**Product**
A six-axis industrial robot arm on its own stand, with a hose package and an extruder that prints from plastic pellets.

**Who needs it and why**
- A firm that hires out large-format printing cells to makers of furniture and moulds.
- Units change site and crew often, get knocked, and are repaired where they stand.
- Some customers take the arm without the extruder and fit their own tool.

**Performance**
- Payload 150 kg, its centre up to 200 mm ahead of the tool flange and 200 mm to the side.
- Reach 2,900 mm, from the upright axis to the wrist centre.
- Travel of the bare arm, axes 1 to 6: ±185°, 146°, 274°, ±350°, ±125°, ±350°.
- Speed, axes 1 to 6: 100, 90, 90, 130, 130 and 200°/s.
- Returns to a taught point within ±0.3 mm.
- Melts recycled pellets at up to 230 °C.

**Site**
- Indoors, dusty, on a concrete floor that may be drilled.
- The arm's foot stands at least 0.5 m above the floor, clear of the print tables.
- Footprint within 1.7 × 1.7 m.
- Complete machine no heavier than 2,200 kg, for the depot's fork-lift.
- A separate cabinet supplies power and control; compressed air is on site.

**Interfaces and standards**
- Tool flange to ISO 9409-1-160-6-M10.
- Protective earthing to EN 60204-1.

**Hard use**
- Axes 1 to 3 are stopped mechanically at the end of travel, even at full speed with full load.
- Any motor can be changed on site without taking the arm apart, and its axis zeroed again there.

**Volume and cost**
- 400 a year.
- A mid-priced machine: cost matters, but a breakdown at a customer's costs the firm more than a sturdier part.

The designer's answer:

**1. What the load asks of each axis**

I size for the arm stretched level, with 150 kg centred 2.98 m from the shoulder. My mass estimates are link arm 170 kg, forearm with motors and counterweight 280 kg, wrist and spacer 110 kg. With payload and hoses they put about 12 kNm on axis 2. About axis 1 the same pose has some 3,300 kg m².

| Axis | To hold, kNm | Drive rated / peak | Reducer rated |
|---|---|---|---|
| 1 | inertia only | 5.2 / 13 | 7.0 |
| 2 | 5.2, see 2 | 6.6 / 16 | 7.0 |
| 3 | 3.8 | 5.0 / 12 | 5.0 |
| 4 | 0.70 | 1.15 / 2.8 | 1.2 |
| 5 | 0.70 | 0.8 / 2.0 | 0.8 |
| 6 | 0.29 | 0.6 / 1.5 | 0.8 |

Axis 5 is the tightest: 150 kg × 9.81 × 0.474 m = 0.70 kNm, which leaves 0.1 for the hand's own weight. Three 32 Nm motors drive axes 1 to 3 and three 11 Nm motors the wrist. The fastest motor, on axis 2, turns at 90 × 245 / 6 = 3,675 rpm. All reducers are bought cycloidal units whose main bearings also serve as the joints; axis 5 has a ball bearing on its far side too.

**2. A cylinder carries most of the shoulder's load**

Without help axis 2 would have to hold 12 kNm, nearly twice its drive's rating. A reducer and motor of double size would add mass and cost, so a hydropneumatic cylinder pulls on the link arm instead. Its 80 mm bore and 40 mm rod leave 3,770 mm². At 89 bar that gives 33.6 kN, and on a 277 mm lever 9.3 kNm. The stroke from upright to level moves 1.3 l into two 2.8 l accumulators, so pressure rises only from 66 to 89 bar.

The other end of travel is worse. Leaning back 56° with the load held forward, the cylinder gives 28.3 kN × 0.28 m = 7.9 kNm, and the leaning masses cancel only 2.7. The drive holds 5.2 of its 6.6 kNm.

**3. Wrist motors behind the elbow**

Motors at the wrist would be simpler, but 36 kg at 1.3 m adds 0.46 kNm to the elbow, and power leads would have to survive ±350° of twist. I put them behind the elbow, where they balance the forearm with an iron counterweight. Three 28 mm shafts run forward, 87.5 mm apart. Gears in the spacer bring the drives onto one axis. With 843 mm between bearings a shaft's first bending speed is about 4,760 rpm, against 3,370 for axis 6 at full speed.

Bevel gears and toothed belts take two drives on to axes 5 and 6. The reducers come last, so on axes 4 and 5 play in the gears is divided by 129. The price is seals, many gears, and wrist axes that the controller must decouple.

**4. More than one turn, and still a hard stop**

A fixed stop can't allow 370°. A dog under the column therefore pushes a loose polyethylene block along a curved channel, and meets the end at about 186.5°. At 100°/s the stretched arm carries 3,300 × 1.75² / 2 = 5 kJ. The 60 × 60 mm block yields at 90 kN or more, while the drive's peak of 13 kNm gives 39 kN at 330 mm. Normal torque leaves it whole; a crash crushes it by some 40 mm, or 58 if the drive still pushes, and it is replaced.

Axes 2 and 3 have 60 × 40 mm polyurethane buffers, which take an overrun only.

**5. Structure: iron below, aluminium above**

Base and column are ductile iron, as their mass sits low. Link arm, forearm, spacer and wrist are A356, as the drives must lift them. At 400 a year sand castings pay; die-casting tools of this size don't, and weldments would need distortion control at every reducer seat. Castings get 1.5° of draft as a rule, 3 mm of machining stock (4 on the link arm's reducer faces) and walls of 12 to 14 mm in the large arms.

The link arm hangs on one side of the column. A fork would need a second bearing in line and would box in the motor. Axis 1's torque twists the column's hood, so its mouth has a rim 42 × 24 mm.

At 1.68 m the link arm is too long for our mill. It is two castings, joined by ten M12 screws at inner flanges, with a round and a diamond pin.

**6. A stand that is bolted down**

Four box-section legs carry the arm's foot at 585 mm. The feet fit a 1.46 m square. Stretched with full load the arm tips with about 14.5 kNm, and the machine's weight holds back about 15. Braking axis 2 at its drive's peak adds some 13, so eight M20 anchors are part of the design.

**7. The extruder and its flange**

The flange is 42CrMo4, 200 mm across, with the standard's six M10, a pin hole and a 100 mm bore. The 30 mm screw has 0.125 mm round it in a hardened barrel. Spigots centre gearbox, lantern, feed housing and barrel. If the nozzle blocks at 210 bar, 719 mm² gives 15 kN of thrust; the thrust bearing is rated at 39 kN static. A 35 mm neck in the barrel, with cooling air in the feed housing, keeps heat from the pellets. At 15 kN the neck sees 62 MPa axially.

**8. Leads inside, tool lines outside**

Motor leads loop round the tower inside the drum; those of axes 3 to 6 then run through the link arm. Their conduit slides through the arm's mouth: 715 mm come out at the elbow's limit, and the stored loop can give 770. No motor lead enters the wrist. Glands and bushes are split, so a harness is changed with its plugs on. Tool lines run in an outer hose on four holders; the last one comes off with the extruder, the others unscrew from the arm.

**Making**
- Large housings: sand cast, then milled.
- Shafts, cartridges, flange: turned; running lands for seals ground.
- Spur gears: hobbed and case-hardened.
- Plates and lids: laser-cut, the thickest plasma-cut. Pedestal: welded, then its pads faced, tapped and reamed.
- Bought: motors, reducers, bearings, bevel gears, belts, accumulators, seals, gear motor, heaters.

**Assembly and service**
1. Anchor the pedestal; pin and bolt on the base; fit drum, stop and connector box.
2. Lower the column with its reducer; fit motors and balancer.
3. Bolt on link arm and forearm; fit shafts, spacer, gears and motor housing.
4. Build the wrist on the bench and slide it in, turning the shafts by hand.
5. Fit wrist motors and counterweight; charge the balancer; lay the harness; fill oil and grease.
6. Fit extruder and hoses; zero the axes.

A main motor comes out with its pinion. For a wrist motor the counterweight comes off first. The arm must be propped, because the brake leaves with the motor. A prop alone won't hold axis 2, which the cylinder can drive the other way with 5.2 kNm. Nor does it help if weight tips the arm backward off it, as when the link arm leans back with the load held forward. Axis 3 therefore first brings the forearm level, out to the side to which the link arm leans, and the prop goes there. Once the arm is propped, the cylinder's oil, up to 1.9 l, is therefore let out through a test coupling until the gauge reads zero. That leaves only weight, at most 12 kNm, which a prop under the wrist, 2.55 m out, holds with 4.7 kN; a strap from wrist to pedestal guards against a knock the other way. With the new motor in, a hand pump refills the cylinder before the prop comes away. Prop, strap and pump must come with the machine, and are yet to be designed or chosen. Six gauge cartridges find the zero notches.

**Check against the brief**
- Payload: holding torque met on every axis. On axis 5 the hand, by estimate under 40 kg and all within 0.23 m of the axis, adds less than the 0.1 kNm left. Strength to be tested; I expect about 60 MPa in the hood and 85 MPa at the base's ribs under peak load. Reducer bearings' tilting load: to be confirmed by the supplier.
- Reach: met, 2,901 mm.
- Travel: met for the bare arm. With hose and extruder, software limits axis 1 to ±90°, axes 4 and 6 to ±175° and axis 5 to −105° on one side; the hose also rules out some combined wrist poses.
- Speed: not shown. The ratios ask up to 3,675 rpm of the main motors and 3,370 of the wrist's, which their maker must confirm; to be tested under load.
- ±0.3 mm: to be tested. The hood's twist may move the flange 1.4 mm at axis 1's peak torque. It springs back at rest, but the settling time and the reducers' lost motion have yet to be calculated.
- 230 °C melt: to be tested; three 350 W heaters.
- Foot height: met, 585 mm. Footprint: met, 1.46 m.
- Dust: not shown. Box lids have gaskets and joints have seals; the makers must state the protection class of motors, sockets and the extruder's electrics.
- Moves and knocks: open. The column has a seat for a fork-lift pocket, but the pocket is still to be drawn, and the loads of lifting and knocks calculated.
- Mass: **missed** by estimate, 2,230 kg: the parts come to 2,185, and leads, hoses and oil to some 45. At least 30 kg must come out of the pedestal, whose top plate alone weighs 190, without making it too soft for ±0.3 mm; the model doesn't have this yet.
- Flange: met, six M10 on a 160 mm circle.
- Earthing: separate terminals on base, connector box, socket lid, link arm and tool plate; continuity to be tested.
- Full-speed stops: axis 1 to be tested. The block can absorb the energy, even with the drive pushing: 5 kJ / (125 − 39 kN) = 58 of its 110 mm. But at a mean of 125 kN it brakes the arm with 41 kNm, three times the drive's peak; dog, channel, their screws, hood and link arm must first be checked for that. Axes 2 and 3 **missed**: at 90°/s the payload alone carries 1.6 kJ about axis 2 and 0.6 kJ about axis 3, more than their buffers are meant for, so they rely on software limits. Before release, crushable stops must replace these buffers without shortening the travel, and halt axis 2 before the cylinder's piston strikes its gland. They, the lugs they meet and the link arm's bolted joint must take the whole moving arm, its load and the drive's push. None of this is in the model yet: it still has the polyurethane buffers.
- Motor change and zeroing: met for access, with the arm propped and, for a wrist motor, the counterweight off; for axis 2 the forearm is first driven level and the cylinder's oil let out as well.
- Cost: not costed; quotes for castings and bought units must settle it.

design.py (build123d, millimetres) builds the pieces and their assembly, and ends with product, the parts list, where each made piece names the folder of its shop programs. Its other words: bodies: what moves as one, the first standing still; joins: how the copies of a body hold; joints: a tree, each at 0 in the pose drawn; stops: copies that meet at the end of a range; loops: pins that close a linkage; couples: gears, screws, belts and cables; followers: pushed along until they touch; cables: drawn only; order: each copy with the way it comes from, and how far; show: about six seconds of the product at work; stands: false if it is held, hung or bolted down; mounted: what a wall, door or bench holds; pushed: stays until it is moved on; yearly: how many are made in a year; spec: the ratings, loads, sizes and flows of such a product; drives: what moves each axis; tools: tool points with their payload. Part 1 of 6:

FILE: design.py
"""Six-axis industrial robot (150 kg, 2,900 reach) on its pedestal, with hose package and pellet extruder."""
import math
from functools import cache
from typing import NamedTuple

from build123d import *


# ---------------------------------------------------------------- axes
PEDESTAL_H = 585
SHOULDER_OUT, SHOULDER_UP = 350, 1030
LINK_L = 1250
FOREARM_UP, FOREARM_L = 55, 1300
FLANGE_OUT = 230
POSE = {"A1": 0, "A2": -12.5, "A3": 94.5, "A4": 0, "A5": -82, "A6": 0}  # the controller's angles
LIMITS = {"A1": (-185, 185), "A2": (-146, 0), "A3": (-119, 155), "A4": (-350, 350), "A5": (-125, 125), "A6": (-350, 350)}
RATIO = {"A1": 201, "A2": 245, "A3": 221, "A4": 129, "A5": 129, "A6": 101}

# Each link's frame: x forward along the link, y to the robot's left.
BASE = Pos(0, 0, PEDESTAL_H) * Rot(0, 0, -90)
COLUMN = BASE * Rot(0, 0, POSE["A1"])
LINK = COLUMN * Pos(SHOULDER_OUT, 0, SHOULDER_UP) * Rot(0, POSE["A2"], 0)
ARM = LINK * Pos(LINK_L, 0, 0) * Rot(0, POSE["A3"], 0)
WRIST = ARM * Pos(FOREARM_L, 0, FOREARM_UP) * Rot(POSE["A4"], 0, 0)
HAND = WRIST * Rot(0, POSE["A5"], 0)
TOOL = HAND * Rot(POSE["A6"], 0, 0)

# ---------------------------------------------------------------- shop standards
STOCK = 3  # machining stock on castings
DRAFT = 1.5
LEAD = 0.5  # lead-in chamfer of seats, spigots and shaft ends
EDGE_BREAK = 0.4  # on cut edges that a hand meets, where the piece is too large to tumble
TIGHT, SLIP, K5 = 0.02, 0.04, 0.012  # what a pressed shaft has over its bore, a sliding one under it, and a journal over its bearing
CENTRING = 0.02  # a centring spigot has this under its size (h6), and its pilot bore over it (H7)
PITCH = {3: 0.5, 4: 0.7, 5: 0.8, 6: 1, 8: 1.25, 10: 1.5, 12: 1.75, 16: 2, 20: 2.5, 24: 3}
FINE = {10: 1, 12: 1, 16: 1.5, 22: 1.5, 23: 1, 40: 1.5, 63: 1.5}  # ports and plugs ISO 9974, glands EN 60423, round connectors
CLEAR = {3: 3.4, 4: 4.5, 5: 5.5, 6: 6.6, 8: 9, 10: 11, 12: 13.5, 16: 17.5, 20: 22, 24: 25}
HEAD = {3: 5.5, 4: 7, 5: 8.5, 6: 10, 8: 13, 10: 16, 12: 18, 16: 24, 20: 30}  # ISO 4762
KEY_W, KEY_L, KEY_SUNK, KEY_ROOM = 6, 18, 3.5, 2.8  # DIN 6885 A 6 x 6
WASHER = {10: (10.5, 20, 2), 12: (13, 24, 2.5), 16: (17, 30, 3)}  # ISO 7089, 300 HV
CIRCLIP = {20: (19, 1.2, 1.3), 25: (23.9, 1.2, 1.3), 55: (52, 2, 2.15),  # DIN 471 and 472: groove, thickness, width of the groove
           42: (44.5, 1.75, 1.85), 80: (83.5, 2.5, 2.65), 115: (117.3, 2.5, 2.7)}
SNAP_RING = {115: 4.5}  # the light series SB, of this even width
EARTH_WASHER, EARTH_LUG_T = (6.4, 11, 0.7), 1  # an earth terminal as EN 60204-1: bare spot face, serrated washer DIN 6798, ring lug, M6
GAUGE_REACH = 24  # from the seat of a zeroing gauge to the face on the next link that has its notch
END_TAP = 14  # M6 in a shaft's end, as DIN 332
X, Y, Z = Vector(1, 0, 0), Vector(0, 1, 0), Vector(0, 0, 1)
STANDING = (Align.CENTER, Align.CENTER, Align.MIN)


# ---------------------------------------------------------------- places, outlines and machined features
def spot(at, out=Z, across=None):
    """A place whose z points out of the metal."""
    out = Vector(out).normalized()
    across = Vector(across) if across else Z if abs(out.X) > 0.9 else X
    return Plane(at, across - out * across.dot(out), out).location


def lift(place, height):
    return place * Pos(0, 0, height)


def flip(place, height=0):
    """The place so far along its z, looking back."""
    return place * Pos(0, 0, height) * Rot(180, 0, 0)


def evenly(count):
    return [(k + 0.5) * 360 / count for k in range(count)]


def in_threes(count, pitch):
    """Three groups of screws, one on each pillar of a reducer's carrier."""
    return [third + (k - (count - 1) / 2) * pitch for third in (0, 120, 240) for k in range(count)]


def polar(radius, angle):
    return radius * math.cos(math.radians(angle)), radius * math.sin(math.radians(angle))


def around(place, pcd, angles):
    return [place * Pos(*polar(pcd / 2, a)) for a in angles]


def corners(place, length, width):
    return [place * Pos(i * length / 2, j * width / 2) for i in (-1, 1) for j in (-1, 1)]


def plan(z):
    return Plane.XY.offset(z)


def side(y):
    """Sketch plane of (x, z)."""
    return Plane.XZ.offset(-y)


def station(x):
    """Sketch plane of (y, z)."""
    return Plane.YZ.offset(x)


def oblong(x0, x1, y0, y1, r=0):
    return [(x0, y0, r), (x1, y0, r), (x1, y1, r), (x0, y1, r)]


def centred(length, width, r=0):
    return oblong(-length / 2, length / 2, -width / 2, width / 2, r)


def mirrored(half):
    """A whole outline from its half above the first axis."""
    return half + [(p[0], -p[1], *p[2:]) for p in reversed(half) if p[1]]


def outline(points, plane=Plane.XY):
    """A face through corners (u, v) or (u, v, radius)."""
    ends = []
    for before, here, after in zip(points[-1:] + points[:-1], points, points[1:] + points[:1]):
        p, r = Vector(here[:2]), here[2] if len(here) > 2 else 0
        a, b = (Vector(before[:2]) - p).normalized(), (Vector(after[:2]) - p).normalized()
        half = math.radians(a.get_angle(b)) / 2
        ends.append((p + a * r / math.tan(half), p + (a + b).normalized() * (r / math.sin(half) - r), p + b * r / math.tan(half)) if r else (p,))
    edges = []
    for here, after in zip(ends, ends[1:] + ends[:1]):
        if len(here) > 1:
            edges.append(Edge.make_three_point_arc(*here))
        if (after[0] - here[-1]).length > 1e-6:
            edges.append(Edge.make_line(here[-1], after[0]))
    return plane * Face(Wire(edges))


def inset(points, by):
    """An anticlockwise outline moved inward."""
    moved = []
    for before, here, after in zip(points[-1:] + points[:-1], points, points[1:] + points[:1]):
        p, r = Vector(here[:2]), here[2] if len(here) > 2 else 0
        a, b = Z.cross(p - Vector(before[:2])).normalized(), Z.cross(Vector(after[:2]) - p).normalized()
        q = p + (a + b) * by / (1 + a.dot(b))
        moved.append((q.X, q.Y, r and max(r - by * math.copysign(1, a.cross(b).Z), 2)))
    return moved


def slab(points, plane, height, mode=Mode.ADD):
    extrude(outline(points, plane), height, dir=plane.z_dir, mode=mode)


def drafted(points, plane, height, mode=Mode.ADD, draft=DRAFT):
    """An outline drawn out from its plane, narrowing by the draft."""
    loft([outline(points, plane), outline(inset(points, abs(height) * math.tan(math.radians(draft))), plane.offset(height))], ruled=True, mode=mode)


def spun(points, place=Location(), mode=Mode.ADD):
    """A profile of (radius, height[, corner radius]) revolved about the place's z."""
    revolve(outline(points, Plane(place * Rot(90, 0, 0))), Axis(place.position, Plane(place).z_dir), mode=mode)


def rod(d, z0, z1, place=Location(), mode=Mode.ADD, bore=0):
    spun([(bore / 2, z0), (d / 2, z0), (d / 2, z1), (bore / 2, z1)], place, mode)


class Cut(NamedTuple):
    """A machined feature, from `above` over its place to `depth` under it."""
    kind: str
    place: Location
    d: float
    depth: float
    above: float = 0
    inner: float = 0  # a seat's or face's middle that is empty already; a flat's length
    lead: float = 0
    pitch: float = 0
    cone: int = 90  # the lead-in's included angle
    points: tuple = ()  # a window's outline, a channel's middle line


def drilled(places, d, depth, above=0):
    return [Cut("drill", p, d, depth, above) for p in places]


def reamed(places, d, depth):
    return [Cut("ream", p, d, depth, lead=LEAD) for p in places]


def tapped(places, d, depth):
    return [Cut("tap", p, d, depth, pitch=PITCH[d]) for p in places]


def ported(places, d, depth):
    """A fine thread for a plug, gland or gauge."""
    return [Cut("tap", p, d, depth, pitch=FINE[d]) for p in places]


def notch(place):
    """The countersink that the feeler of a zeroing gauge drops into."""
    return [Cut("drill", place, 3, 4, lead=2.5)]


def grooved(place, d):
    """The groove of a circlip in a bore, standing on the place."""
    return [Cut("groove", place, CIRCLIP[d][0], 0, CIRCLIP[d][2], d)]


def bored(places, d, depth, above=0, inner=0, lead=LEAD, cone=90):
    """A bored seat with a flat floor and a lead-in."""
    return [Cut("seat", p, d, depth, above, inner, lead, cone=cone) for p in places]


def windows(places, length, width, r, depth, above=0):
    """An oblong opening or face."""
    return [Cut("window", p, length, depth, above, points=tuple(centred(length, width, r))) for p in places]


def channel(place, points, width, depth):
    """The groove of an O-ring in a face."""
    return [Cut("channel", place, width, depth, points=tuple(points))]


def earth_point(place, face):
    return sunk([place], face) + tapped([place], 6, 12)


def sunk(places, d, depth=0, above=STOCK, inner=0, lead=0):
    """A counterbore, spot face or round face."""
    return [Cut("pocket", p, d, depth, above, inner, lead) for p in places]


def flat(place, length, width, above=STOCK):
    """A face milled right across."""
    return [Cut("flat", place, width, 0, above, length)]


def pilot(d):
    return d + CENTRING


def keyseat(d, z):
    return [Cut("keyseat", spot((d / 2, 0, z), X, Z), KEY_W, KEY_SUNK, 0.1, KEY_L)]


def cutter(cut):
    """The room that a feature takes."""
    r, top, low = cut.d / 2, cut.above, -cut.depth
    if cut.kind in ("flat", "keyseat"):
        shape = outline(centred(cut.inner, cut.d, r if cut.kind == "keyseat" else 0), plan(low))
        return cut.place * Solid.extrude(shape, Z * (top - low))
    if cut.points:
        line = list(cut.points)
        shape = outline(line, plan(low)) if cut.kind == "window" else outline(inset(line, -r), plan(low)) - outline(inset(line, r), plan(low))
        return cut.place * Solid.extrude(shape.face(), Z * (top - low))
    points = [(0, top), (r, top)]
    if cut.lead:
        slope = math.tan(math.radians(cut.cone / 2))
        points = [(0, top), (r + cut.lead + top * slope, top), (r, -cut.lead / slope)]
    points.append((r, low))
    if cut.kind == "tap":
        r, low = r - cut.pitch / 2, low - 3 * cut.pitch
        points += [(r, -cut.depth), (r, low)]
    if cut.kind == "ream":
        r -= 0.125
        points.append((r, low))
    points.append((0, low if cut.kind in ("seat", "pocket", "groove") else low - 0.6 * r))
    return cut.place * Solid.revolve(outline(points, Plane.XZ), 360, Axis.Z)


def machine(cuts):
    for kinds in (("flat",), ("pocket", "window"), ("seat", "keyseat", "channel"), ("drill", "ream", "groove"), ("tap",)):
        if rooms := [cutter(c) for c in cuts if c.kind in kinds]:
            add(rooms, mode=Mode.SUBTRACT)


class Turned(NamedTuple):
    """A turned piece along z: outside and inside as (radius, z), grooves and threads as (diameter, from, to[, pitch])."""
    outside: list
    inside: list = []
    grooves: list = []
    inner_grooves: list = []
    threads: list = []
    inner_threads: list = []
    groove_edge: float = 0  # how far the edges of the outer grooves are broken


def steps(start, *lengths, bore=False):
    """A stepped contour from (diameter, up to z), with a lead-in on each edge."""
    points, c = [], LEAD if bore else -LEAD
    for k, (d, end) in enumerate(lengths):
        edge = [not 0 <= j < len(lengths) or (lengths[j][0] - d) / c > 2 for j in (k - 1, k + 1)]
        points += [(d / 2 + c, start), (d / 2, start + LEAD)] if edge[0] else [(d / 2, start)]
        points += [(d / 2, end - LEAD), (d / 2 + c, end)] if edge[1] else [(d / 2, end)]
        start = end
    return points


def turn(shape):
    spun(shape.outside + (shape.inside[::-1] or [(0, shape.outside[-1][1]), (0, shape.outside[0][1])]))
    for d, z0, z1 in shape.grooves:
        rod(d + 30, z0, z1, mode=Mode.SUBTRACT, bore=d)
        if c := shape.groove_edge:
            rim = max(shape.outside)[0]
            spun([(rim - c, z0), (rim + c, z0 - 2 * c), (rim + c, z1 + 2 * c), (rim - c, z1)], mode=Mode.SUBTRACT)
    for d, z0, z1 in shape.inner_grooves:
        rod(d, z0, z1, mode=Mode.SUBTRACT)


def clip_groove(d, face, side=1):
    """A turned groove for the circlip on that side of a face."""
    groove, _, width = CIRCLIP[d]
    return (groove, *sorted((face, face + side * width)))


def keyway(bore, z0, z1):
    slab(oblong(0, bore / 2 + KEY_ROOM, -KEY_W / 2, KEY_W / 2), plan(z0), z1 - z0, Mode.SUBTRACT)


def hexagon(across, z0, z1, place=Location(), mode=Mode.ADD):
    slab([polar(across / math.sqrt(3), 60 * k) for k in range(6)], Plane(lift(place, z0)), z1 - z0, mode)


# ---------------------------------------------------------------- bought reducers and motors
class SpigotSeal(NamedTuple):
    """An O-ring in a spigot's groove, squeezed by a quarter in its bore."""
    d: float
    cord: float
    z: float

    def root(self):
        return self.d - 1.5 * self.cord

    def groove(self):
        rod(self.d + 1, self.z - 0.7 * self.cord, self.z + 0.7 * self.cord, mode=Mode.SUBTRACT, bore=self.root())

    def lead(self):
        """The bore's mouth is wider than the ring stands, and leads it in at 30 degrees."""
        return 0.45 * self.cord


class Reducer(NamedTuple):
    """A two-stage cycloidal reducer: output face on z = 0, input side up."""
    output: float
    body: float
    flange: float
    height: float
    flange_from: float
    flange_to: float
    case_pcd: float
    case_count: int
    case_screw: int
    out_pcd: float
    out_angles: list
    out_screw: int
    pinion: float
    gear_width: float
    through: bool = False  # the output's screws pass through the carrier
    hollow: float = 0
    recess: float = 0  # for the heads of the case's screws
    dowels: tuple = ()

    def case_holes(self, place):
        return around(place, self.case_pcd, evenly(self.case_count))

    def out_holes(self, place):
        return around(place, self.out_pcd, self.out_angles)

    def pinion_from(self):
        return 0.75 * self.height - 2 if self.hollow else self.height

    def dowel_holes(self, place):
        return around(place, self.out_pcd, self.dowels)

    def seal(self):
        cord = 3 if self.body > 200 else 2
        return SpigotSeal(self.body, cord, (self.flange_to + self.height) / 2)


MAIN = Reducer(380, 460, 550, 135, 80, 115, 505, 16, 16, 300, in_threes(5, 12), 16, 60, 18)
ELBOW = Reducer(300, 370, 430, 140, 100, 125, 400, 24, 12, 270, in_threes(6, 14), 12, 48, 16)
ROLL = Reducer(200, 246, 305, 82, 30, 60, 284, 20, 10, 160, in_threes(3, 14), 10, 60, 12, True, 48, 10)
BEND = Reducer(124, 150, 184, 62, 45, 57, 167, 8, 8, 96, in_threes(3, 16.5), 8, 24, 10, True, dowels=(40, 160, 280))
TWIST = BEND._replace(out_pcd=80, out_angles=in_threes(4, 25), through=False, dowels=())
A4_GAUGE = spot((163, 0, 19), X)  # in a lug of that reducer's case
PILOT_H = 6  # each carrier's spigot, half as wide as its output face
CARRIER_DRAIN = flip(Location(), -PILOT_H)  # of the main reducers; axis 1 drains down through the tower and the pedestal


def pillar(g, angle, play=0):
    r = g.output / 2
    return inset([(*polar(f * r, angle + a), 0.04 * r) for f, a in ((0.5, -22), (0.91, -22), (0.91, 0), (0.91, 22), (0.5, 22))], -play)


def crank_places(g):
    return around(Location(), 0.6 * g.output, evenly(3))


def make_pin_ring(g):
    r, h = g.output / 2, g.height
    with BuildPart() as part:
        turn(Turned(steps(4, (g.body - CENTRING, g.flange_from), (g.flange, g.flange_to), (g.body - CENTRING, h)),
                    steps(4, (2.24 * r, 0.3 * h), (2.16 * r, 0.75 * h), (2.24 * r, h), bore=True)))
        with Locations((0, 0, 0.32 * h)), PolarLocations(1.08 * r, 24):
            Cylinder(0.035 * r, 0.41 * h, align=STANDING)
        g.seal().groove()
        holes = g.case_holes(flip(Location(), g.flange_from))
        machine(sunk(holes, CLEAR[g.case_screw], g.flange_to - g.flange_from, 0))
        if g is ROLL:
            slab(oblong(-11, 30, -9, 9, 4), Plane(A4_GAUGE), -18)
            machine(sunk(holes, 26, g.recess, 0) + sunk([A4_GAUGE], 10, 18, 0))
    return part.part


def make_carrier(g):
    r, h = g.output / 2, g.height
    with BuildPart() as part:
        turn(Turned(steps(-PILOT_H, (r - SLIP, 0), (2 * r - SLIP, 0.3 * h))))
        rod(2 * r - SLIP, 0.75 * h, h, bore=g.pinion + 2)
        rod(2.1 * r, 0.92 * h, h, bore=1.9 * r)
        rod(2.1 * r, 4, 0.15 * h, bore=1.9 * r)
        for angle in (0, 120, 240):
            slab(pillar(g, angle), plan(0.3 * h), 0.45 * h)
        machine(sunk([lift(p, h) for p in crank_places(g)], 0.2 * r, 0.85 * h, 0))
        if g.hollow:
            rod(g.hollow, -PILOT_H, h, mode=Mode.SUBTRACT)
        holes = g.out_holes(flip(Location()))
        machine(sunk(holes, CLEAR[g.out_screw], h, 0) if g.through else sunk(holes, g.out_screw, 2 * g.out_screw, 0))
        machine(bored([flip(p) for p in g.dowel_holes(Location())], 10, 11) + sunk([CARRIER_DRAIN] * (g is MAIN), 16, PILOT_H + 0.3 * h, 0))
    return part.part


def make_cycloid_disc(g, throw):
    """23 lobes for 24 pins; their tips are drawn clear of the pins"""
    r, thick = g.output / 2, 0.2 * g.height
    with BuildPart() as part:
        with BuildSketch():
            with BuildLine():
                Spline([Vector(polar(r * (1.005 + 0.02 * throw * (-1) ** k), k * 360 / 46)) + X * 0.012 * r * throw for k in range(46)], periodic=True)
            make_face()
            Circle(g.pinion / 2 + 2, mode=Mode.SUBTRACT)
            with Locations([p * Pos(0.012 * r * throw, 0) for p in crank_places(g)]):
                Circle(0.16 * r, mode=Mode.SUBTRACT)
        extrude(amount=thick, dir=Z)
        for angle in (0, 120, 240):
            slab(pillar(g, angle, 0.025 * r), Plane.XY, thick, Mode.SUBTRACT)
    return part.part


def make_crank(g):
    r, h = g.output / 2, g.height
    with BuildPart() as part:
        rod(0.2 * r, 0.15 * h, h + 1)
        rod(0.32 * r, 0.32 * h, 0.52 * h, Pos(0.012 * r, 0))
        rod(0.32 * r, 0.53 * h, 0.73 * h, Pos(-0.012 * r, 0))
        rod(1.2 * r - g.pinion - 1, h + 1, h + 1 + g.gear_width)
    return part.part


def make_main_bearing(g):
    with BuildPart() as part:
        turn(Turned(steps(0, (1.12 * g.output, 0.15 * g.height - 0.1)), steps(0, (g.output, 0.15 * g.height - 0.1), bore=True)))
    return part.part


def make_lip_seal(bore, outside, width):
    with BuildPart() as part:
        a, b, wall = bore / 2, outside / 2, (outside - bore) / 8
        spun([(a, 0), (b, 0), (b, width), (b - wall, width), (b - wall, wall), (a + wall, wall), (a + wall, width - 1), (a, width - 1)])
    return part.part


def make_shaft_seal(size):
    """DIN 3760, with its back on z = 0; the lip is drawn free."""
    return make_lip_seal(size[0] - 0.6, *size[1:])


def make_output_seal(g):
    """The lip is drawn free, smaller than the land that it runs on."""
    return make_lip_seal(1.04 * g.output, 1.12 * g.output, 0.15 * g.height - 4.5)


def make_motor_pinion(g, shaft, bolt_l):
    """The pinion of a main axis. It is shrunk onto its motor's keyed shaft, and a bolt, sealed under its head, draws it against the shaft's end."""
    end = shaft[-1][1]
    floor = end + PINION_GAP - BIG.shaft_l
    with BuildPart() as part:
        turn(Turned(steps(g.height, (g.pinion, g.height + g.gear_width + 2), *shaft), steps(g.height, (CLEAR[DRAW_BOLT], floor), (BIG.shaft - TIGHT, end), bore=True)))
        rod(HEAD[DRAW_BOLT] + 2, 0, floor + DRAW_GRIP - bolt_l, mode=Mode.SUBTRACT)
        slab(oblong(0, BIG.shaft / 2 + 3.3, -5, 5), plan(floor), end - floor, Mode.SUBTRACT)
    return part.part


def make_input_gear(g, shaft, key_at, bore=0, grooves=()):
    """The pinion of a wrist axis, with a keyed seat at the end of its shaft."""
    start, end = g.pinion_from(), shaft[-1][1]
    with BuildPart() as part:
        turn(Turned(steps(start, (g.pinion, g.height + g.gear_width + 2), *shaft), grooves=grooves))
        machine(keyseat(round(shaft[-1][0]), key_at) + sunk([Pos(0, 0, end)], 6, END_TAP, 0))
        if bore:
            rod(bore, 0, end, mode=Mode.SUBTRACT)
            for z in (start, end - NEEDLE[2]):
                rod(NEEDLE[1], z, z + NEEDLE[2], mode=Mode.SUBTRACT)
    return part.part


class Motor(NamedTuple):
    """A servo motor: flange face on z = 0, shaft down."""
    square: float
    length: float
    pilot: float
    pcd: float
    screw: int
    flange: float
    shaft: float
    shaft_l: float
    angled: bool  # its sockets look toward the flange

    def holes(self, place):
        return around(place, self.pcd, evenly(4))

    def sockets(self):
        """Power with brake, then resolver with winding sensor."""
        if self.angled:
            return [spot((self.square / 2 + 24, y, 0.78 * self.length), -Z) for y in (-24, 24)]
        return [spot((self.square / 2 + 8, 0, f * self.length), X) for f in (0.62, 0.84)]


BIG = Motor(190, 320, 180, 215, 12, 16, 32, 45, False)  # IEC 60072 flange FF215
SMALL = Motor(155, 270, 130, 165, 10, 14, 20, 50, True)  # IEC 60072 flange FF165
DRAW_BOLT, DRAW_TAP, DRAW_GRIP, PINION_GAP = 12, 28, 20, 5  # M12 in the big shaft's end, as DIN 332; the pinion stops so far short of the flange
DRAW_BOLT_L = {"Main": 45, "Elbow": 180}
MOTOR_CORD, MOTOR_GROOVE_W, MOTOR_GROOVE_H = 2, 2.7, 1.5  # an O-ring lies round each pilot's root, and the flange squeezes it into a recess: it passes no edge
CONNECTORS, SOCKET_L = [(40, 90), (23, 60)], 10  # thread and length of the plug: M40 for power, M23 for signals


def make_servo_case(m):
    a, l, waist = m.square / 2, m.length, (m.pcd / 2 - 1.3 * m.screw) / math.sqrt(2)
    quarter = [(a, waist - 4, 4), (waist, waist, 6), (waist - 4, a, 4)]
    fluted = mirrored(quarter + [(-u, v, r) for u, v, r in reversed(quarter)])
    with BuildPart() as part:
        slab(centred(m.square, m.square, 14), Plane.XY, m.flange)
        slab(fluted, plan(m.flange), 0.7 * l - m.flange)
        slab(inset(fluted, 2), plan(0.7 * l), 3)
        loft([outline(inset(fluted, by), plan(z)) for by, z in ((0, 0.7 * l + 3), (0, l - 6), (5, l))], ruled=True)
        turn(Turned(steps(-4, (m.pilot - CENTRING, 1))))
        for socket, (d, _) in zip(m.sockets(), CONNECTORS):
            r = d / 2 + 3
            slab(oblong(-30, r, -r, r, 4), Plane(socket), -d - 6) if m.angled else slab(centred(2 * r, 2 * r, 4), Plane(socket), -10)
            rod(d, 0, SOCKET_L, socket, bore=d - 6)
        for screw in corners(Pos(0, 0, l), 1.6 * a, 0.8 * a):  # the end cap's screws
            rod(12, -5, 0, screw, Mode.SUBTRACT, bore=8.5)
            hexagon(4, -3, 0, screw, Mode.SUBTRACT)
        spun([(0, -4), (m.shaft / 2 + 3, -4), (m.shaft / 2 + 3, 6), (0.45 * a, 6), (0.45 * a, 24), (0.78 * a, 24), (0.78 * a, 0.78 * l), (0.45 * a, 0.78 * l),
              (0.45 * a, l - 8), (0, l - 8)], mode=Mode.SUBTRACT)
        machine(sunk(m.holes(Pos(0, 0, m.flange)), CLEAR[m.screw], m.flange, 0))
    return part.part


def make_stator(m):
    a, l = m.square / 2, m.length
    with BuildPart() as part:
        with BuildSketch(plan(45)):
            Circle(0.78 * a)
            Circle(0.46 * a + 0.8, mode=Mode.SUBTRACT)
            with PolarLocations(0.6 * a, 12):
                Rectangle(0.18 * a, 0.14 * a, mode=Mode.SUBTRACT)
        extrude(amount=0.55 * l - 45)
        for z in (29, 0.55 * l):  # winding heads
            rod(1.46 * a, z, z + 16, bore=1.1 * a)
    return part.part


def make_rotor(m):
    with BuildPart() as part:
        journal = m.shaft + 5 - SLIP
        turn(Turned(steps(-m.shaft_l, (m.shaft + K5, GEAR_W - m.shaft_l) if m.angled else (m.shaft, -3), (journal, 24.1), (m.shaft + 12, 45),
                          (0.46 * m.square, 0.55 * m.length), (m.shaft + 12, 0.78 * m.length - 0.1), (journal, m.length - 12))))
        if m.angled:
            machine(keyseat(m.shaft, GEAR_W / 2 - m.shaft_l) + sunk([flip(Location(), -m.shaft_l)], 6, END_TAP, 0))
        else:
            slab(centred(36, 10, 5), Plane(spot((0, 0, -24), X, Z)), m.shaft / 2 + 3)
            machine(sunk([flip(Location(), -m.shaft_l)], DRAW_BOLT, DRAW_TAP, 0))
    return part.part


def make_brake(m):
    with BuildPart() as part:
        rod(0.78 * m.square, 0.68 * m.length, 0.78 * m.length, bore=m.shaft + 16)  # magnet with springs
        rod(0.64 * m.square, 0.64 * m.length, 0.68 * m.length, bore=m.shaft + 13)  # armature and lined disc
    return part.part


def make_resolver(m):
    with BuildPart() as part:
        rod(0.45 * m.square, m.length - 34, m.length - 26, bore=m.shaft + 6)
        rod(0.36 * m.square, m.length - 26, m.length - 14, bore=m.shaft + 6)
    return part.part


def make_ring(bore, outside, width):
    """A bearing ring, bush or washer."""
    with BuildPart() as part:
        rod(outside, 0, width, bore=bore)
    return part.part


def make_plug(d, length):
    with BuildPart() as part:
        turn(Turned(steps(0, (d + 5, length / 3), (d + 2, 0.8 * length), (d - 5, length))))
        rod(d, 0, SOCKET_L + 1, mode=Mode.SUBTRACT)
    return part.part


# ---------------------------------------------------------------- standard parts
B6004, B6005, B6306, B6015 = (20, 42, 12, 27), (25, 47, 12, 32), (30, 72, 19, 44), (75, 115, 20, 88)  # bore, outside, width, inner ring
B3004, B22208 = (20, 42, 16, 27), (40, 80, 28, 51)  # two rows of balls; spherical rollers
B61911, B51105 = (55, 80, 13, 64), (25, 42, 11)  # thin section; thrust balls
NEEDLE = (30, 37, 12)  # HK 3012
BUFFER_D, BUFFER_H = 60, 40
BUFFER, SMALL_BUFFER = (BUFFER_D, BUFFER_H, 12, 14), (40, 12, 6, 6)  # diameter, height, thread and length of the stud


def seat_of(size):
    """N7, so that the outer ring doesn't creep."""
    return size[1] - 0.015


def make_inner_ring(size):
    """The bore of 20 sits on plain ground bar, so its interference is drawn in the ring"""
    return make_ring(size[0] - K5 * (size[0] == 20), size[3], size[2])


def make_outer_ring(size):
    return make_ring(size[3] + 0.1, size[1], size[2])


def ball_track(size, play=0):
    """The balls of a bearing as one ring"""
    return Solid.make_torus((size[0] + size[1]) / 4, 0.14 * (size[1] - size[0]) + play, plan(size[2] / 2))


def make_grooved_inner_ring(size):
    with BuildPart() as part:
        add(make_inner_ring(size))
        add(ball_track(size, SLIP), mode=Mode.SUBTRACT)
    return part.part


def make_outer_ring_with_balls(size):
    with BuildPart() as part:
        add(make_outer_ring(size))
        add(ball_track(size))
    return part.part


def make_shaft_washer(size):
    """Of a thrust bearing, with its balls and cage."""
    return make_ring(size[0], size[1] - 0.2, 0.7 * size[2] - SLIP)


def make_housing_washer(size):
    with BuildPart() as part:
        rod(size[1], 0.7 * size[2], size[2], bore=size[0] + 1)
    return part.part


def make_circlip(d):
    groove, thickness, _ = CIRCLIP[d]
    free = groove + (min(0.2 * d, 10) if groove < d else -2 * SNAP_RING.get(d, 0.075 * d))
    with BuildPart() as part:
        rod(max(groove, free), 0, thickness, bore=min(groove, free))
        slab(oblong(0, d, -0.08 * d, 0.08 * d), Plane.XY, thickness, Mode.SUBTRACT)
    return part.part


def make_screw(d, length):
    with BuildPart() as part:
        spun([(0, -length), (0.42 * d, -length), (d / 2, 0.08 * d - length), (d / 2, 0), (HEAD[d] / 2, 0), (HEAD[d] / 2, 0.9 * d), (HEAD[d] / 2 - 0.1 * d, d), (0, d)])
        hexagon(0.82 * d, 0.45 * d, d, mode=Mode.SUBTRACT)
    return part.part


def make_end_screw():
    with BuildPart() as part:
        spun([(0, -12), (2.4, -12), (3, -11.4), (3, 0), (5.25, 0), (5.25, 0.5), (4, 3.3, 2.5), (0, 3.3)])
        hexagon(4, 1, 3.3, mode=Mode.SUBTRACT)
    return part.part


def make_countersunk_screw():
    with BuildPart() as part:
        spun([(0, -40), (3.4, -40), (4, -39.4), (4, -4.95), (8.95, 0), (0, 0)])
        hexagon(5, -3, 0, mode=Mode.SUBTRACT)
    return part.part


def make_nut(d, across, height):
    with BuildPart() as part:
        hexagon(across, 0, height)
        rod(d, 0, height, mode=Mode.SUBTRACT)
    return part.part


def make_base_bolt():
    with BuildPart() as part:
        rod(24, -90, 0)
        hexagon(36, 0, 15)
    return part.part


def make_floor_anchor():
    """What stands above the floor."""
    with BuildPart() as part:
        rod(20, -PLATE_T, 45)
        rod(37, 0, 3)
        hexagon(30, 3, 21)
    return part.part


def make_key():
    with BuildPart() as part:
        slab(centred(KEY_L - 0.1, KEY_W, KEY_W / 2), Plane.XY, KEY_W)
    return part.part


def make_dowel(d, length):
    with BuildPart() as part:
        turn(Turned(steps(0, (d, length))))
    return part.part


def make_diamond_pin(d, length):
    """Its head bears on two narrow lands, square to the line to the round pin or spigot, and so allows 0.2 of error in their pitch."""
    head, k = d - 0.05, d / 16
    with BuildPart() as part:
        turn(Turned(steps(0, (d + TIGHT, length / 2), (head, length))[:-2] + [(head / 2, length - 3 * k), (7 * k, length)]))
        for s in (-1, 1):
            slab([(s * u * k, v * k) for u, v in mirrored([(9, 9), (0.8, 9), (6, 0)])], plan(length / 2), length / 2, Mode.SUBTRACT)
    return part.part


def make_spring_pin(d, length, wall=2, slot=1.5):
    """ISO 8752. It is sold 0.5 over its hole and is drawn closed, as it sits; its slot takes up the error in the pitch of two holes."""
    r = (d + TIGHT) / 2
    with BuildPart() as part:
        spun([(r - wall, 0), (r - LEAD, 0), (r, wall), (r, length - wall), (r - LEAD, length), (r - wall, length)])
        slab(oblong(0, d, -slot / 2, slot / 2), Plane.XY, length, Mode.SUBTRACT)
    return part.part


def make_buffer(d, height, thread, stud_l):
    with BuildPart() as part:
        spun([(0, -stud_l), (thread / 2, -stud_l), (thread / 2, 0), (d / 2, 0), (0.45 * d, height, 0.2 * height), (0, height)])
    return part.part


def make_oil_plug(thread_l=10):
    with BuildPart() as part:
        rod(16, -thread_l, 0)
        rod(24, 0, 4)
        hexagon(8, -3, 4, mode=Mode.SUBTRACT)
    return part.part


def make_o_ring(bore, cord):
    with BuildPart() as part:
        Torus((bore + cord) / 2, cord / 2)
    return part.part


def make_spigot_seal(seal):
    return make_o_ring(seal.root() - 0.2 * seal.cord, seal.cord)


def make_gauge_cartridge():
    """A spring holds the feeler clear until the dial gauge, screwed on in place of the cap, pushes it onto the next link; drawn as one"""
    with BuildPart() as part:
        spun([(0, 4 - GAUGE_REACH), (2, 7 - GAUGE_REACH), (2, 0), (0, 0)])
        rod(10, -10, 0)
        hexagon(19, 0, 8)
        turn(Turned(steps(7, (18, 22))))
    return part.part


# ---------------------------------------------------------------- pedestal
PEDESTAL = Rot(0, 0, 225)
PLATE_T, PAD_T = 20, 47  # the pads are faced, tapped and reamed after welding
TOP_Z = PEDESTAL_H - PAD_T - PLATE_T
LEG_W, LEG_D, LEG_WALL, LEG_R, LEG_H = 280, 160, 6, 12, TOP_Z - PLATE_T
LEG_OUT = (660, 525)  # on the long and the short diagonal
LEGS = [Rot(0, 0, 90 * k) * Pos(LEG_OUT[k % 2], 0) for k in range(4)]
TOP_QUARTER = [(778, 115), (325, 570), (150, 570), (150, 665)]
TOP_OUTLINE = mirrored(TOP_QUARTER + [(-u, v) for u, v in reversed(TOP_QUARTER)])
FOOT_OUTLINE = mirrored([(300, 50, 10), (110, 265, 10), (-110, 220, 10)])
ANCHORS = [Pos(110, v, PLATE_T) for v in (-200, 200)]
FOOT_CUTS = drilled(ANCHORS + [Pos(175, v, PLATE_T) for v in (-110, 110)], CLEAR[20], PLATE_T) + drilled([Pos(220, 0, PLATE_T)], 40, PLATE_T)
RIB_W, RIB_T = 35, 12
RIB_OUTLINE = oblong(0, RIB_W, 0, LEG_H)
UPSTAND_OUTLINE = [(583, 0), (653, 0), (653, 62, 8), (583, 76, 8)]
BEAM_W, BEAM_H, BEAM_WALL, BEAM_R = 80, 150, 5, 10
BEAM_FROM, BEAM_TO = Vector(LEG_OUT[0], LEG_W / 2), Vector(LEG_W / 2, LEG_OUT[1] + 15)
BEAM_L, BEAM_MITRE = (BEAM_TO - BEAM_FROM).length, (BEAM_FROM - BEAM_TO).get_angle(X)
BOLT_OUT, BOLT_APART = 472, 260  # the base's four pairs of M24 bolts
PAD_OUTLINE = mirrored([(510, 235), (400, 345), (330, 275)])
BLOCKS = [Rot(0, 0, a) for a in evenly(4)]
PAD_BOLTS, BASE_PIN = [Pos(BOLT_OUT, s * BOLT_APART / 2) for s in (-1, 1)], Pos(450, 155)  # two opposite pads take a round and a diamond pin
PAD_CUTS = flat(Pos(420, 0, PAD_T) * Rot(0, 0, 90), 690, 190) + tapped([lift(p, PAD_T) for p in PAD_BOLTS], 24, PAD_T + 6) + reamed([lift(BASE_PIN, PAD_T)], 16, 20)
TOP_CUTS = (drilled([Pos(0, 0, PLATE_T)], 500, PLATE_T)  # way in to the tower's screws, and room for the pads' taps
            + drilled([Rot(0, 0, 45) * b * lift(p, PLATE_T) for b in BLOCKS for p in PAD_BOLTS], 30, PLATE_T))


def make_pedestal_top():
    with BuildPart() as part:
        slab(TOP_OUTLINE, Plane.XY, PLATE_T)
        chamfer(part.edges().filter_by(Plane.XY), EDGE_BREAK)  # dressed by hand before welding, as the plate is too large for the mill
        machine(TOP_CUTS)
    return part.part


def make_pedestal_foot():
    with BuildPart() as part:
        slab(FOOT_OUTLINE, Plane.XY, PLATE_T)
        chamfer(part.edges().filter_by(Plane.XY), EDGE_BREAK)
        machine(FOOT_CUTS)
    return part.part


def make_pedestal_leg():
    with BuildPart() as part:
        with BuildSketch():
            RectangleRounded(LEG_D, LEG_W, LEG_R)
            RectangleRounded(LEG_D - 2 * LEG_WALL, LEG_W - 2 * LEG_WALL, LEG_R - LEG_WALL, mode=Mode.SUBTRACT)
        extrude(amount=LEG_H)
    return part.part


def make_pedestal_rib():
    with BuildPart() as part:
        slab(RIB_OUTLINE, Plane.XY, RIB_T)
        chamfer(part.edges().filter_by(Plane.XY), EDGE_BREAK)
    return part.part


def make_pedestal_upstand():
    with BuildPart() as part:
        slab(UPSTAND_OUTLINE, Plane.XY, RIB_T)
    return part.part


def make_pedestal_beam():
    with BuildPart() as part:
        with BuildSketch(station(-BEAM_W)):
            RectangleRounded(BEAM_W, BEAM_H, BEAM_R)
            RectangleRounded(BEAM_W - 2 * BEAM_WALL, BEAM_H - 2 * BEAM_WALL, BEAM_R - BEAM_WALL, mode=Mode.SUBTRACT)
        extrude(amount=BEAM_L + 2 * BEAM_W)
        split(bisect_by=Plane((0, 0, 0), z_dir=polar(1, BEAM_MITRE - 90)))
        split(bisect_by=Plane((BEAM_L, 0, 0), z_dir=polar(-1, BEAM_MITRE)))
    return part.part


def make_pedestal_pad():
    with BuildPart() as part:
        slab(PAD_OUTLINE, Plane.XY, PAD_T)
        machine(PAD_CUTS)
    return part.part


# ---------------------------------------------------------------- base
RING_R, RING_Z, RING_T, FLOOR_T = 505, 13, 18, 13
TOWER_H, TOWER_WALL, JOINT_WALL = 455, 10, 35
BLOCK_H, BOLT_SEAT = 120, 42
BASE_RIB_TOP, BASE_RIB_R = BLOCK_H - 10, 80  # two ribs from each block sweep up into the tower's wall, under the harness tray
DRUM_R, DRUM_T, DRUM_Z, DRUM_H = 455, 2.5, 122, 480
A1_AT = Pos(0, 0, TOWER_H)
BASE_PINS = [b * BASE_PIN for b in BLOCKS[::2]]
BASE_BOLTS = [b * Pos(BOLT_OUT, s * BOLT_APART / 2, BOLT_SEAT) for b in BLOCKS for s in (-1, 1)]
DRUM_SCREW_Z = 150
DRUM_SCREWS = [b * spot((DRUM_R - DRUM_T, 0, DRUM_SCREW_Z), X) for b in BLOCKS]
BOX_L, BOX_W, BOX_H, BOX_FLOOR, BOX_LID_T, LID_T = 260, 160, 90, 8, 4, 3
BOX_FEET = (190, 50)
INLET_BOX = spot((STOCK + 0.5 - RING_R, 0, 82), -X, Y)
BASE_EARTH, BOX_EARTH, LID_EARTH = Pos(68, 0) * Rot(0, 0, 180), Pos(-104, 0, 20), flip(Pos(50, 52))  # in the connector box, the first through a window in its floor
STOP_R, CONSOLE_HALF, CONSOLE_T = 330, 145, 35  # trailing stop, on a console of the tower
CHANNEL_SCREWS = around(Location(), 2 * STOP_R, range(-20, 21, 8))
BASE_CUTS = (sunk([A1_AT], 420, inner=170) + bored([A1_AT], pilot(MAIN.output / 2), JOINT_WALL + STOCK + 1, inner=170)
             + drilled(MAIN.out_holes(A1_AT), CLEAR[16], JOINT_WALL + STOCK + 2) + sunk([flip(A1_AT, -JOINT_WALL)], 340, inner=170)
             + flat(A1_AT * Pos(250, 0) * Rot(0, 0, 90), 2 * CONSOLE_HALF, 230) + tapped([A1_AT * p for p in CHANNEL_SCREWS], 16, CONSOLE_T + 4)
             + reamed([flip(p) for p in BASE_PINS], 16.02, 22)
             + sunk(BASE_BOLTS, 52) + drilled(BASE_BOLTS, CLEAR[24], BOLT_SEAT + STOCK + 2) + sunk([flip(p, -BOLT_SEAT) for p in BASE_BOLTS], 130)
             + [c for up, z in ((Z, 68), (-Z, 70)) for c in flat(spot((INLET_BOX.position.X - 10, 0, z), up, Y), 250, 20, 62)] + tapped(corners(INLET_BOX, *BOX_FEET) + [INLET_BOX * BASE_EARTH], 6, 14)
             + [c for b in BLOCKS for c in flat(b * spot((DRUM_R - DRUM_T + 9.7, 0, DRUM_Z), Z, Y), 34, 20, 50)] + tapped(DRUM_SCREWS, 8, 18))


@cache
def base_casting():
    top = TOWER_H + STOCK
    with BuildPart() as ribs:
        for s in (-1, 1):
            drafted(oblong(205, 415, s * 110 - 8, s * 110 + 8), plan(RING_Z + 5), TRAY_Z)
        slab([(0, 0), (DRUM_R, 0), (DRUM_R, BASE_RIB_TOP), (275, BASE_RIB_TOP, BASE_RIB_R), (225, 190), (0, 190)], side(RING_R), 2 * RING_R, Mode.INTERSECT)
    with BuildPart() as part:
        spun([(RING_R, RING_Z), (RING_R - 1, RING_Z + RING_T, 4), (450, RING_Z + RING_T), (430, RING_Z + FLOOR_T), (291, RING_Z + FLOOR_T, 25), (200, top, 4), (0, top), (0, RING_Z)])
        for block in BLOCKS:
            floor = Plane(lift(block, RING_Z))
            drafted(mirrored([(538, 75, 10), (512, 182, 8), (405, 182, 8)]), floor, BLOCK_H - RING_Z)
            drafted(oblong(425, DRUM_R + 1, -15, 15, 5), Plane(lift(block, BLOCK_H - 5)), 55)  # lug for the drum
            drafted(oblong(424, 518, -56, 56, 12), floor, BLOCK_H - RING_Z - 18, Mode.SUBTRACT)
            for s in (-1, 1):
                v = s * BOLT_APART / 2
                drafted(oblong(430, 580, v - s * 6 - 46, v - s * 6 + 46, 22), Plane(lift(block, BLOCK_H)), BOLT_SEAT + STOCK - BLOCK_H, Mode.SUBTRACT)
                drafted(oblong(432, 512, v - 42, v + 42, 12), floor, -RING_Z - STOCK)
            add(block * ribs.part)
        drafted(oblong(-RING_R, 28 - RING_R, -115, 115, 6), plan(RING_Z), BLOCK_H - RING_Z + 6)  # wall for the connector box
        drafted(oblong(-RING_R - 5, 33 - RING_R, -48, 48), plan(BLOCK_H + 6), -90, Mode.SUBTRACT)  # way for the harness
        shelf = TOWER_H - CONSOLE_T
        drafted(mirrored([(360, 60, 60), (328, CONSOLE_HALF, 10), (100, CONSOLE_HALF)]), plan(shelf), top - shelf)
        for s in (-1, 1):
            slab([(100, 190), (205, 190), (315, shelf - 20), (315, shelf), (100, shelf)], side(s * (CONSOLE_HALF - 5)), s * 14)  # webs of the console
        under = top - JOINT_WALL - 2 * STOCK
        spun([(0, top), (92, top), (90, under), (208 - TOWER_WALL, under, 15), (294 - TOWER_WALL, RING_Z), (0, RING_Z)], mode=Mode.SUBTRACT)
    return part.part


def make_base_frame():
    with BuildPart() as part:
        add(base_casting())
        machine(BASE_CUTS)
    return part.part


def make_drum():
    with BuildPart() as part:
        rod(2 * DRUM_R, DRUM_Z, DRUM_Z + DRUM_H, bore=2 * (DRUM_R - DRUM_T))
        machine(sunk(DRUM_SCREWS, CLEAR[8], 1, DRUM_T + 1))
    return part.part


def wedge(angle, middle=0):
    return [(0, 0), polar(2 * DRUM_R, middle - angle), polar(2 * DRUM_R, middle + angle)]


# The harness loop rolls on a tray in the drum. Its gap lets the conduit up, and passes the console as the drum is lowered
TRAY_Z, TRAY_BORE, TRAY_GAP, TRAY_GAP_AT = 175, 550, 70, 165
A1_NOTCH_AT, A1_NOTCH_R, NOTCH_PLATE_T = Rot(0, 0, 40), 505, 10  # the notch of axis 1 is drilled after welding
NOTCH_PLATE_OUTLINE = mirrored([(A1_NOTCH_R + 14, 20, 6), (DRUM_R, 20)])
NOTCH_PLATE_CUTS = notch(Pos(A1_NOTCH_R, 0, NOTCH_PLATE_T))


def make_harness_tray():
    with BuildPart() as part:
        rod(2 * (DRUM_R - DRUM_T) - 0.4, 0, DRUM_T, bore=TRAY_BORE)
        slab(wedge(TRAY_GAP / 2, TRAY_GAP_AT), Plane.XY, DRUM_T, Mode.SUBTRACT)
    return part.part


def make_notch_plate():
    with BuildPart() as part:
        slab(NOTCH_PLATE_OUTLINE, Plane.XY, NOTCH_PLATE_T)
        machine(NOTCH_PLATE_CUTS)
    return part.part

# The column's dog enters the channel through a slot and pushes the block to the far jamb, which it meets at 186.5 degrees either way.
# Between its steel plates the block yields at 90 to 160 kN: the drive's peak is 39 kN, and 5 kJ from full speed crush 40 of its 110.
STOP_W, STOP_HALF, STOP_TRAVEL, STOP_PLATE_T = 60, 12, 24, 15  # the second and third in degrees
STOP_X = STOP_R - 2.5
STOP_FACES = [Rot(0, 0, s * STOP_HALF) * spot((STOP_R + 1, 0, STOP_W / 2), Y * s) for s in (-1, 1)]
STOP_CUTS = tapped([lift(p, -STOP_PLATE_T) for p in STOP_FACES], 8, 28)
STOP_PLATE_OUTLINE = centred(STOP_W + 3, STOP_W, 3)
STOP_PLATE_CUTS = [Cut("drill", Pos(0, 0, STOP_PLATE_T), CLEAR[8], STOP_PLATE_T + 1, lead=5)]
CHANNEL_W, CHANNEL_H, CHANNEL_FLOOR, CHANNEL_GRIP, TROUGH_W, SLOT_W, JAMB = 98, 100, 32, 15, 70, 40, 7
CHANNEL_CUTS = ([c for s in (-1, 1) for c in flat(spot((292, s * 130, 0), -Z), 200, 270)] + flat(spot((STOP_R + CHANNEL_W / 2 + 11, 0, 30), -Z, Y), 60, 20, 30)
                + sunk([lift(p, CHANNEL_FLOOR) for p in CHANNEL_SCREWS], 26, CHANNEL_FLOOR - CHANNEL_GRIP, 1)
                + drilled([flip(p) for p in CHANNEL_SCREWS], CLEAR[16], CHANNEL_FLOOR))
DOG_T, DOG_ROOT = 30, 200
DOG_OUTLINE = mirrored([(138, 30, 4), (76, 30, 10), (48, DOG_ROOT / 2, 8), (0, DOG_ROOT / 2)])
DOG_FACE = spot((0, 0, DOG_T / 2), -X, Y)
DOG_SCREWS = [DOG_FACE * Pos(u, 0) for u in range(-75, 76, 50)]
DOG_CUTS = flat(DOG_FACE, DOG_ROOT, DOG_T + 4) + tapped(DOG_SCREWS, 16, 36)


@cache
def channel_casting():
    def band(width, foot, draft):
        """A ring's section, narrowing upward by the draft."""
        top = width / 2 - (CHANNEL_H - foot) * math.tan(math.radians(draft))
        return [(STOP_R - width / 2, foot), (STOP_R + width / 2, foot), (STOP_R + top, CHANNEL_H), (STOP_R - top, CHANNEL_H)]

    with BuildPart() as trough:
        spun(band(TROUGH_W, CHANNEL_FLOOR, -DRAFT))
        drafted(wedge(STOP_HALF + STOP_TRAVEL), plan(CHANNEL_FLOOR), CHANNEL_H, Mode.INTERSECT, -DRAFT)
    with BuildPart() as part:
        spun(band(CHANNEL_W, -STOCK, DRAFT))
        drafted(wedge(STOP_HALF + STOP_TRAVEL + JAMB), plan(-STOCK), CHANNEL_H + STOCK, Mode.INTERSECT)
        drafted(oblong(STOP_R, STOP_R + CHANNEL_W / 2 + 1 + STOCK, -16, 16), plan(-STOCK), 30, draft=1.1)  # pad for the gate
        add(trough.part, mode=Mode.SUBTRACT)
        spun(band(SLOT_W, CHANNEL_FLOOR, -DRAFT), mode=Mode.SUBTRACT)
    return part.part


def make_stop_channel():
    with BuildPart() as part:
        add(channel_casting())
        machine(CHANNEL_CUTS)
    return part.part


def make_stop_block():
    with BuildPart() as part:
        with Locations((STOP_X, 0)):
            Box(STOP_W, 3 * STOP_W, STOP_W, align=STANDING)
        for face in STOP_FACES:
            split(bisect_by=Plane(flip(face, -STOP_PLATE_T)))
        machine(STOP_CUTS)
    return part.part


def make_stop_plate():
    with BuildPart() as part:
        slab(STOP_PLATE_OUTLINE, Plane.XY, STOP_PLATE_T)
        machine(STOP_PLATE_CUTS)
    return part.part


def make_stop_dog():
    with BuildPart() as part:
        slab(DOG_OUTLINE, Plane.XY, DOG_T)
        machine(DOG_CUTS)
    return part.part


# The guard for the range switches of axis 1, welded to the drum.
GUARD_AT = Rot(0, 0, 61)
GUSSET_T, SHELF_T, SHELF_Z, POST_D, POST_H = 8, 8, 520, 16, 95
GUSSET_OUTLINE = [(DRUM_R, 320), (725, SHELF_Z), (570, SHELF_Z), (555, 490, 20), (510, 490, 20), (500, SHELF_Z), (DRUM_R, SHELF_Z)]
SHELF_OUTLINE = mirrored([(735, 45, 15), (640, 130, 15), (562, 130, 8)])
POSTS = [Pos(712, 0), Pos(625, -105), Pos(625, 105)]


def make_guard_gusset():
    with BuildPart() as part:
        slab(GUSSET_OUTLINE, Plane.XY, GUSSET_T)
    return part.part


def make_guard_shelf():
    with BuildPart() as part:
        slab(SHELF_OUTLINE, Plane.XY, SHELF_T)
    return part.part


def make_guard_post():
    with BuildPart() as part:
        Cylinder(POST_D / 2, POST_H, align=STANDING)
    return part.part


# One casting serves as connector box and as resolver box
LID_SCREWS = corners(Pos(0, 0, BOX_H), BOX_L - 22, BOX_W - 22)
LID_OUTLINE = centred(BOX_L, BOX_W, 12)
LID_CUTS = drilled([lift(p, BOX_LID_T - BOX_H) for p in LID_SCREWS], CLEAR[6], BOX_LID_T)
BOX_ROOM = mirrored([(124, 58, 3), (108, 58, 8), (108, 74, 3), (-108, 74, 3), (-108, 58, 8), (-124, 58, 3)])
GASKET_T, GASKET_SQUEEZED = 1.5, 1.2
LID_Z = BOX_H + GASKET_SQUEEZED
# The harness is laid with its plugs on: each opening passes a motor plug beside the other leads, and the glands, bushes and conduits
# are split, and closed round the leads afterwards
CONDUIT_THREAD, CONDUIT_GLAND_L, CONDUIT_HEX = 63, 44, 72
BOARD_L, BOARD_W, BOARD_T, BOARD_Z = 170, 110, 1.6, 20
BOARD_HOLES = [(u, v) for u in (-80, 0, 80) for v in (-50, 50)]
BOARD_SCREWS = [Pos(u, v, BOARD_Z) for u, v in BOARD_HOLES]
GLAND_PITCH, GLAND_Z, GLAND_STUD = 24, 52, 8
SIGNAL_PLUG, SIGNAL_HEX = (12, 40), 4  # M12 x 1, IEC 61076-2-101
BOARD_SOCKETS, BOARD_SOCKET_H = [(k * GLAND_PITCH, 40) for k in range(-3, 4)], 7
FLOOR_SCREWS = corners(Pos(0, 0, BOX_FLOOR), *BOX_FEET)
GLANDS = [spot((k * GLAND_PITCH, BOX_W / 2 - 1.5, GLAND_Z), Y) for k in range(-3, 4)]  # six resolvers, then data
TOOL_GLANDS = [spot((1.5 - BOX_L / 2, k * GLAND_PITCH / 2, GLAND_Z), -X) for k in (-3, -1, 1, 3)]
INLETS = [(Pos(u, 0, BOX_LID_T), d) for u, d in ((0, 58), (75, 28), (-75, 28))]  # motor, data and tool sockets with their panel holes
INLET_SCREWS = [p for place, d in INLETS for p in corners(place, d + 2, d + 2)]
SOCKET_LID_CUTS = LID_CUTS + [c for place, d in INLETS for c in drilled([place], d + 1, BOX_LID_T)] + tapped(INLET_SCREWS, 4, BOX_LID_T + 2) + tapped([LID_EARTH], 6, BOX_LID_T + 2)
BOX_CUTS = (flat(Pos(0, 0, BOX_H), BOX_L + 10, BOX_W + 10) + tapped(LID_SCREWS, 6, 14) + flat(flip(Location()), BOX_L + 10, BOX_W + 10)
            + drilled([flip(p, -BOX_FLOOR) for p in FLOOR_SCREWS], CLEAR[6], BOX_FLOOR + 1))
CONNECTOR_BOX_CUTS = (BOX_CUTS + sunk([flip(Location())], CONDUIT_THREAD + 1, BOX_FLOOR + 1, 0) + sunk(TOOL_GLANDS, 23.5) + ported(TOOL_GLANDS, 16, 11)
                      + sunk([flip(BASE_EARTH)], 30, BOX_FLOOR + 1, 0) + earth_point(BOX_EARTH, 18))
RESOLVER_BOX_CUTS = BOX_CUTS + sunk(GLANDS, 23.5) + ported(GLANDS, 16, 11) + tapped(BOARD_SCREWS, 3, 8)


@cache
def box_casting():
    with BuildPart() as part:
        drafted(inset(LID_OUTLINE, -1.8), plan(-STOCK), BOX_H + 2 * STOCK, draft=1.1)
        drafted(BOX_ROOM, plan(BOX_H + STOCK), BOX_FLOOR - BOX_H - STOCK, Mode.SUBTRACT, 1.1)
        for place in BOARD_SCREWS:
            spun([(0, 0), (4, 0), (6, BOX_FLOOR - BOARD_Z), (0, BOX_FLOOR - BOARD_Z)], place)
        spun([(0, 2), (8, 2), (10, BOX_FLOOR - BOARD_Z), (0, BOX_FLOOR - BOARD_Z)], BOX_EARTH)
    return part.part


def make_connector_box():
    with BuildPart() as part:
        add(box_casting())
        machine(CONNECTOR_BOX_CUTS)
    return part.part


def make_resolver_box():
    with BuildPart() as part:
        add(box_casting())
        machine(RESOLVER_BOX_CUTS)
    return part.part


def make_lid_gasket():
    with BuildPart() as part:
        slab(LID_OUTLINE, Plane.XY, GASKET_T)
        slab(BOX_ROOM, Plane.XY, GASKET_T, Mode.SUBTRACT)
        machine(LID_CUTS)
    return part.part


def make_box_lid():
    with BuildPart() as part:
        slab(LID_OUTLINE, Plane.XY, BOX_LID_T)
        machine(LID_CUTS)
    return part.part


def make_socket_lid():
    with BuildPart() as part:
        slab(LID_OUTLINE, Plane.XY, BOX_LID_T)
        machine(SOCKET_LID_CUTS)
    return part.part


def make_panel_socket(d):
    """Screwed to the lid from behind, so that it stays on its leads."""
    with BuildPart() as part:
        slab(centred(d + 12, d + 12, 5), plan(-BOX_LID_T), -4)
        rod(d, -22, 30)
        rod(d - 6, 10, 30, mode=Mode.SUBTRACT)
        slab(oblong(d / 2 - 6, d / 2 - 2, -2, 2), plan(10), 20)  # key
        machine(sunk(corners(Pos(0, 0, -BOX_LID_T), d + 2, d + 2), CLEAR[4], 4, 0))
    return part.part


def make_cable_gland():
    with BuildPart() as part:
        rod(16, -GLAND_STUD, 0)
        hexagon(19, 0, 14)
        rod(18, 14, 22)
        rod(8, -GLAND_STUD, 22, mode=Mode.SUBTRACT)
    return part.part


def make_signal_socket():
    with BuildPart() as part:
        rod(16, -GLAND_STUD, 0)
        hexagon(19, 0, SIGNAL_HEX)
        rod(SIGNAL_PLUG[0], SIGNAL_HEX, SIGNAL_HEX + SOCKET_L, bore=SIGNAL_PLUG[0] - 3)
    return part.part


LUG_BARREL = Pos(10, 0, 14)


def make_earth_lug():
    with BuildPart() as part:
        slab(oblong(-6, 13, -6, 6, 5.5), Plane.XY, EARTH_LUG_T)
        rod(EARTH_WASHER[0], 0, EARTH_LUG_T, mode=Mode.SUBTRACT)
        rod(5.5, -LUG_BARREL.position.Z, 0, LUG_BARREL)
    return part.part


def make_conduit_gland():
    """It grips the conduit, and a slit rubber insert the leads. Its two latched halves are drawn as one, without the insert"""
    with BuildPart() as part:
        rod(CONDUIT_THREAD, -18, 0)
        hexagon(CONDUIT_HEX, 0, 10)
        turn(Turned(steps(9, (64, CONDUIT_GLAND_L))))
        spun([(0, -18), (25, -18), (25, 14), (27, 14), (27, CONDUIT_GLAND_L), (0, CONDUIT_GLAND_L)], mode=Mode.SUBTRACT)
        slab(centred(2 * CONDUIT_HEX, 0.4), plan(5), CONDUIT_GLAND_L, Mode.SUBTRACT)
    return part.part


def make_resolver_board():
    with BuildPart() as part:
        with BuildSketch():
            Rectangle(BOARD_L, BOARD_W)
            with Locations(BOARD_HOLES):
                Circle(1.6, mode=Mode.SUBTRACT)
        extrude(amount=BOARD_T)
    return part.part


# ---------------------------------------------------------------- rotating column
LINK_FACE = -255  # y of both output faces that carry the link arm
MOTOR_SEAT = 205  # from a main reducer's output face to its motor's flange
TABLE_R, TABLE_Z, TABLE_T = 548, 608, 20  # the round plate and the balancer's bracket are screwed on, to suit the mill
FOOT_Z, DECK_Z = TABLE_Z + TABLE_T, TOWER_H + MOTOR_SEAT
FOOT_TOP, HOOD_WALL, HOOD_BACK, HOOD_END, HOOD_NOTCH, RIM_R = FOOT_Z + 23, 12, -84, 232, 556, 302
HOOD_START, HOOD_REAR, HOOD_FLOOR, HOOD_ROOT, HOOD_COVE = -112, 116, FOOT_TOP + 3, 14, 45  # the last two are the blends into the foot, outside and inside
NOTCH_END = 160  # of the wall behind the fork-lift pocket
LIP_W, LIP_T = 42, 24  # a rim all round the hood's mouth makes it a closed frame against the twist of axis 1
A2_AT = spot((SHOULDER_OUT, LINK_FACE, SHOULDER_UP), Y)
EAR_OUT, EAR_R, EAR_Y, BUFFER_OUT = 293, 68, -320, 318  # the link arm's ear for the balancer and the backward buffer
HEEL_X = 30  # face of the link arm's lug for the forward buffer
BACK_STOP = Pos(SHOULDER_OUT, EAR_Y, SHOULDER_UP) * Rot(0, LIMITS["A2"][0], 0) * spot((-EAR_R - BUFFER_H - 2, 0, BUFFER_OUT), X)
SHOULDER_BUFFERS = [BACK_STOP, spot((SHOULDER_OUT + HEEL_X - BUFFER_H - 2, EAR_Y, SHOULDER_UP - BUFFER_OUT), X)]
COLUMN_FOOT = [(-335, -335, 90), (150, -335, 20), (190, -356, 20), (362, -356, 12), (362, -175, 20), (462, -132, 20), (462, 254, 20), (250, 335, 150), (-335, 335, 330)]
TABLE_SCREWS = around(flip(Pos(0, 0, FOOT_Z)), 626, evenly(6))
BRACKET_AT = Pos(-170, -174, DECK_Z)
BRACKET_SCREWS = corners(BRACKET_AT, 220, 104)
A1_SEAT, A2_SEAT = flip(A1_AT, MAIN.flange_to), flip(A2_AT, MAIN.flange_to)
A1_MOTOR, A2_MOTOR = lift(A1_AT, MOTOR_SEAT) * Rot(0, 0, 180), lift(A2_AT, MOTOR_SEAT) * Rot(0, 0, 90)
A2_PLUG_FACE = lift(A2_AT, HOOD_BACK + 5 - LINK_FACE)
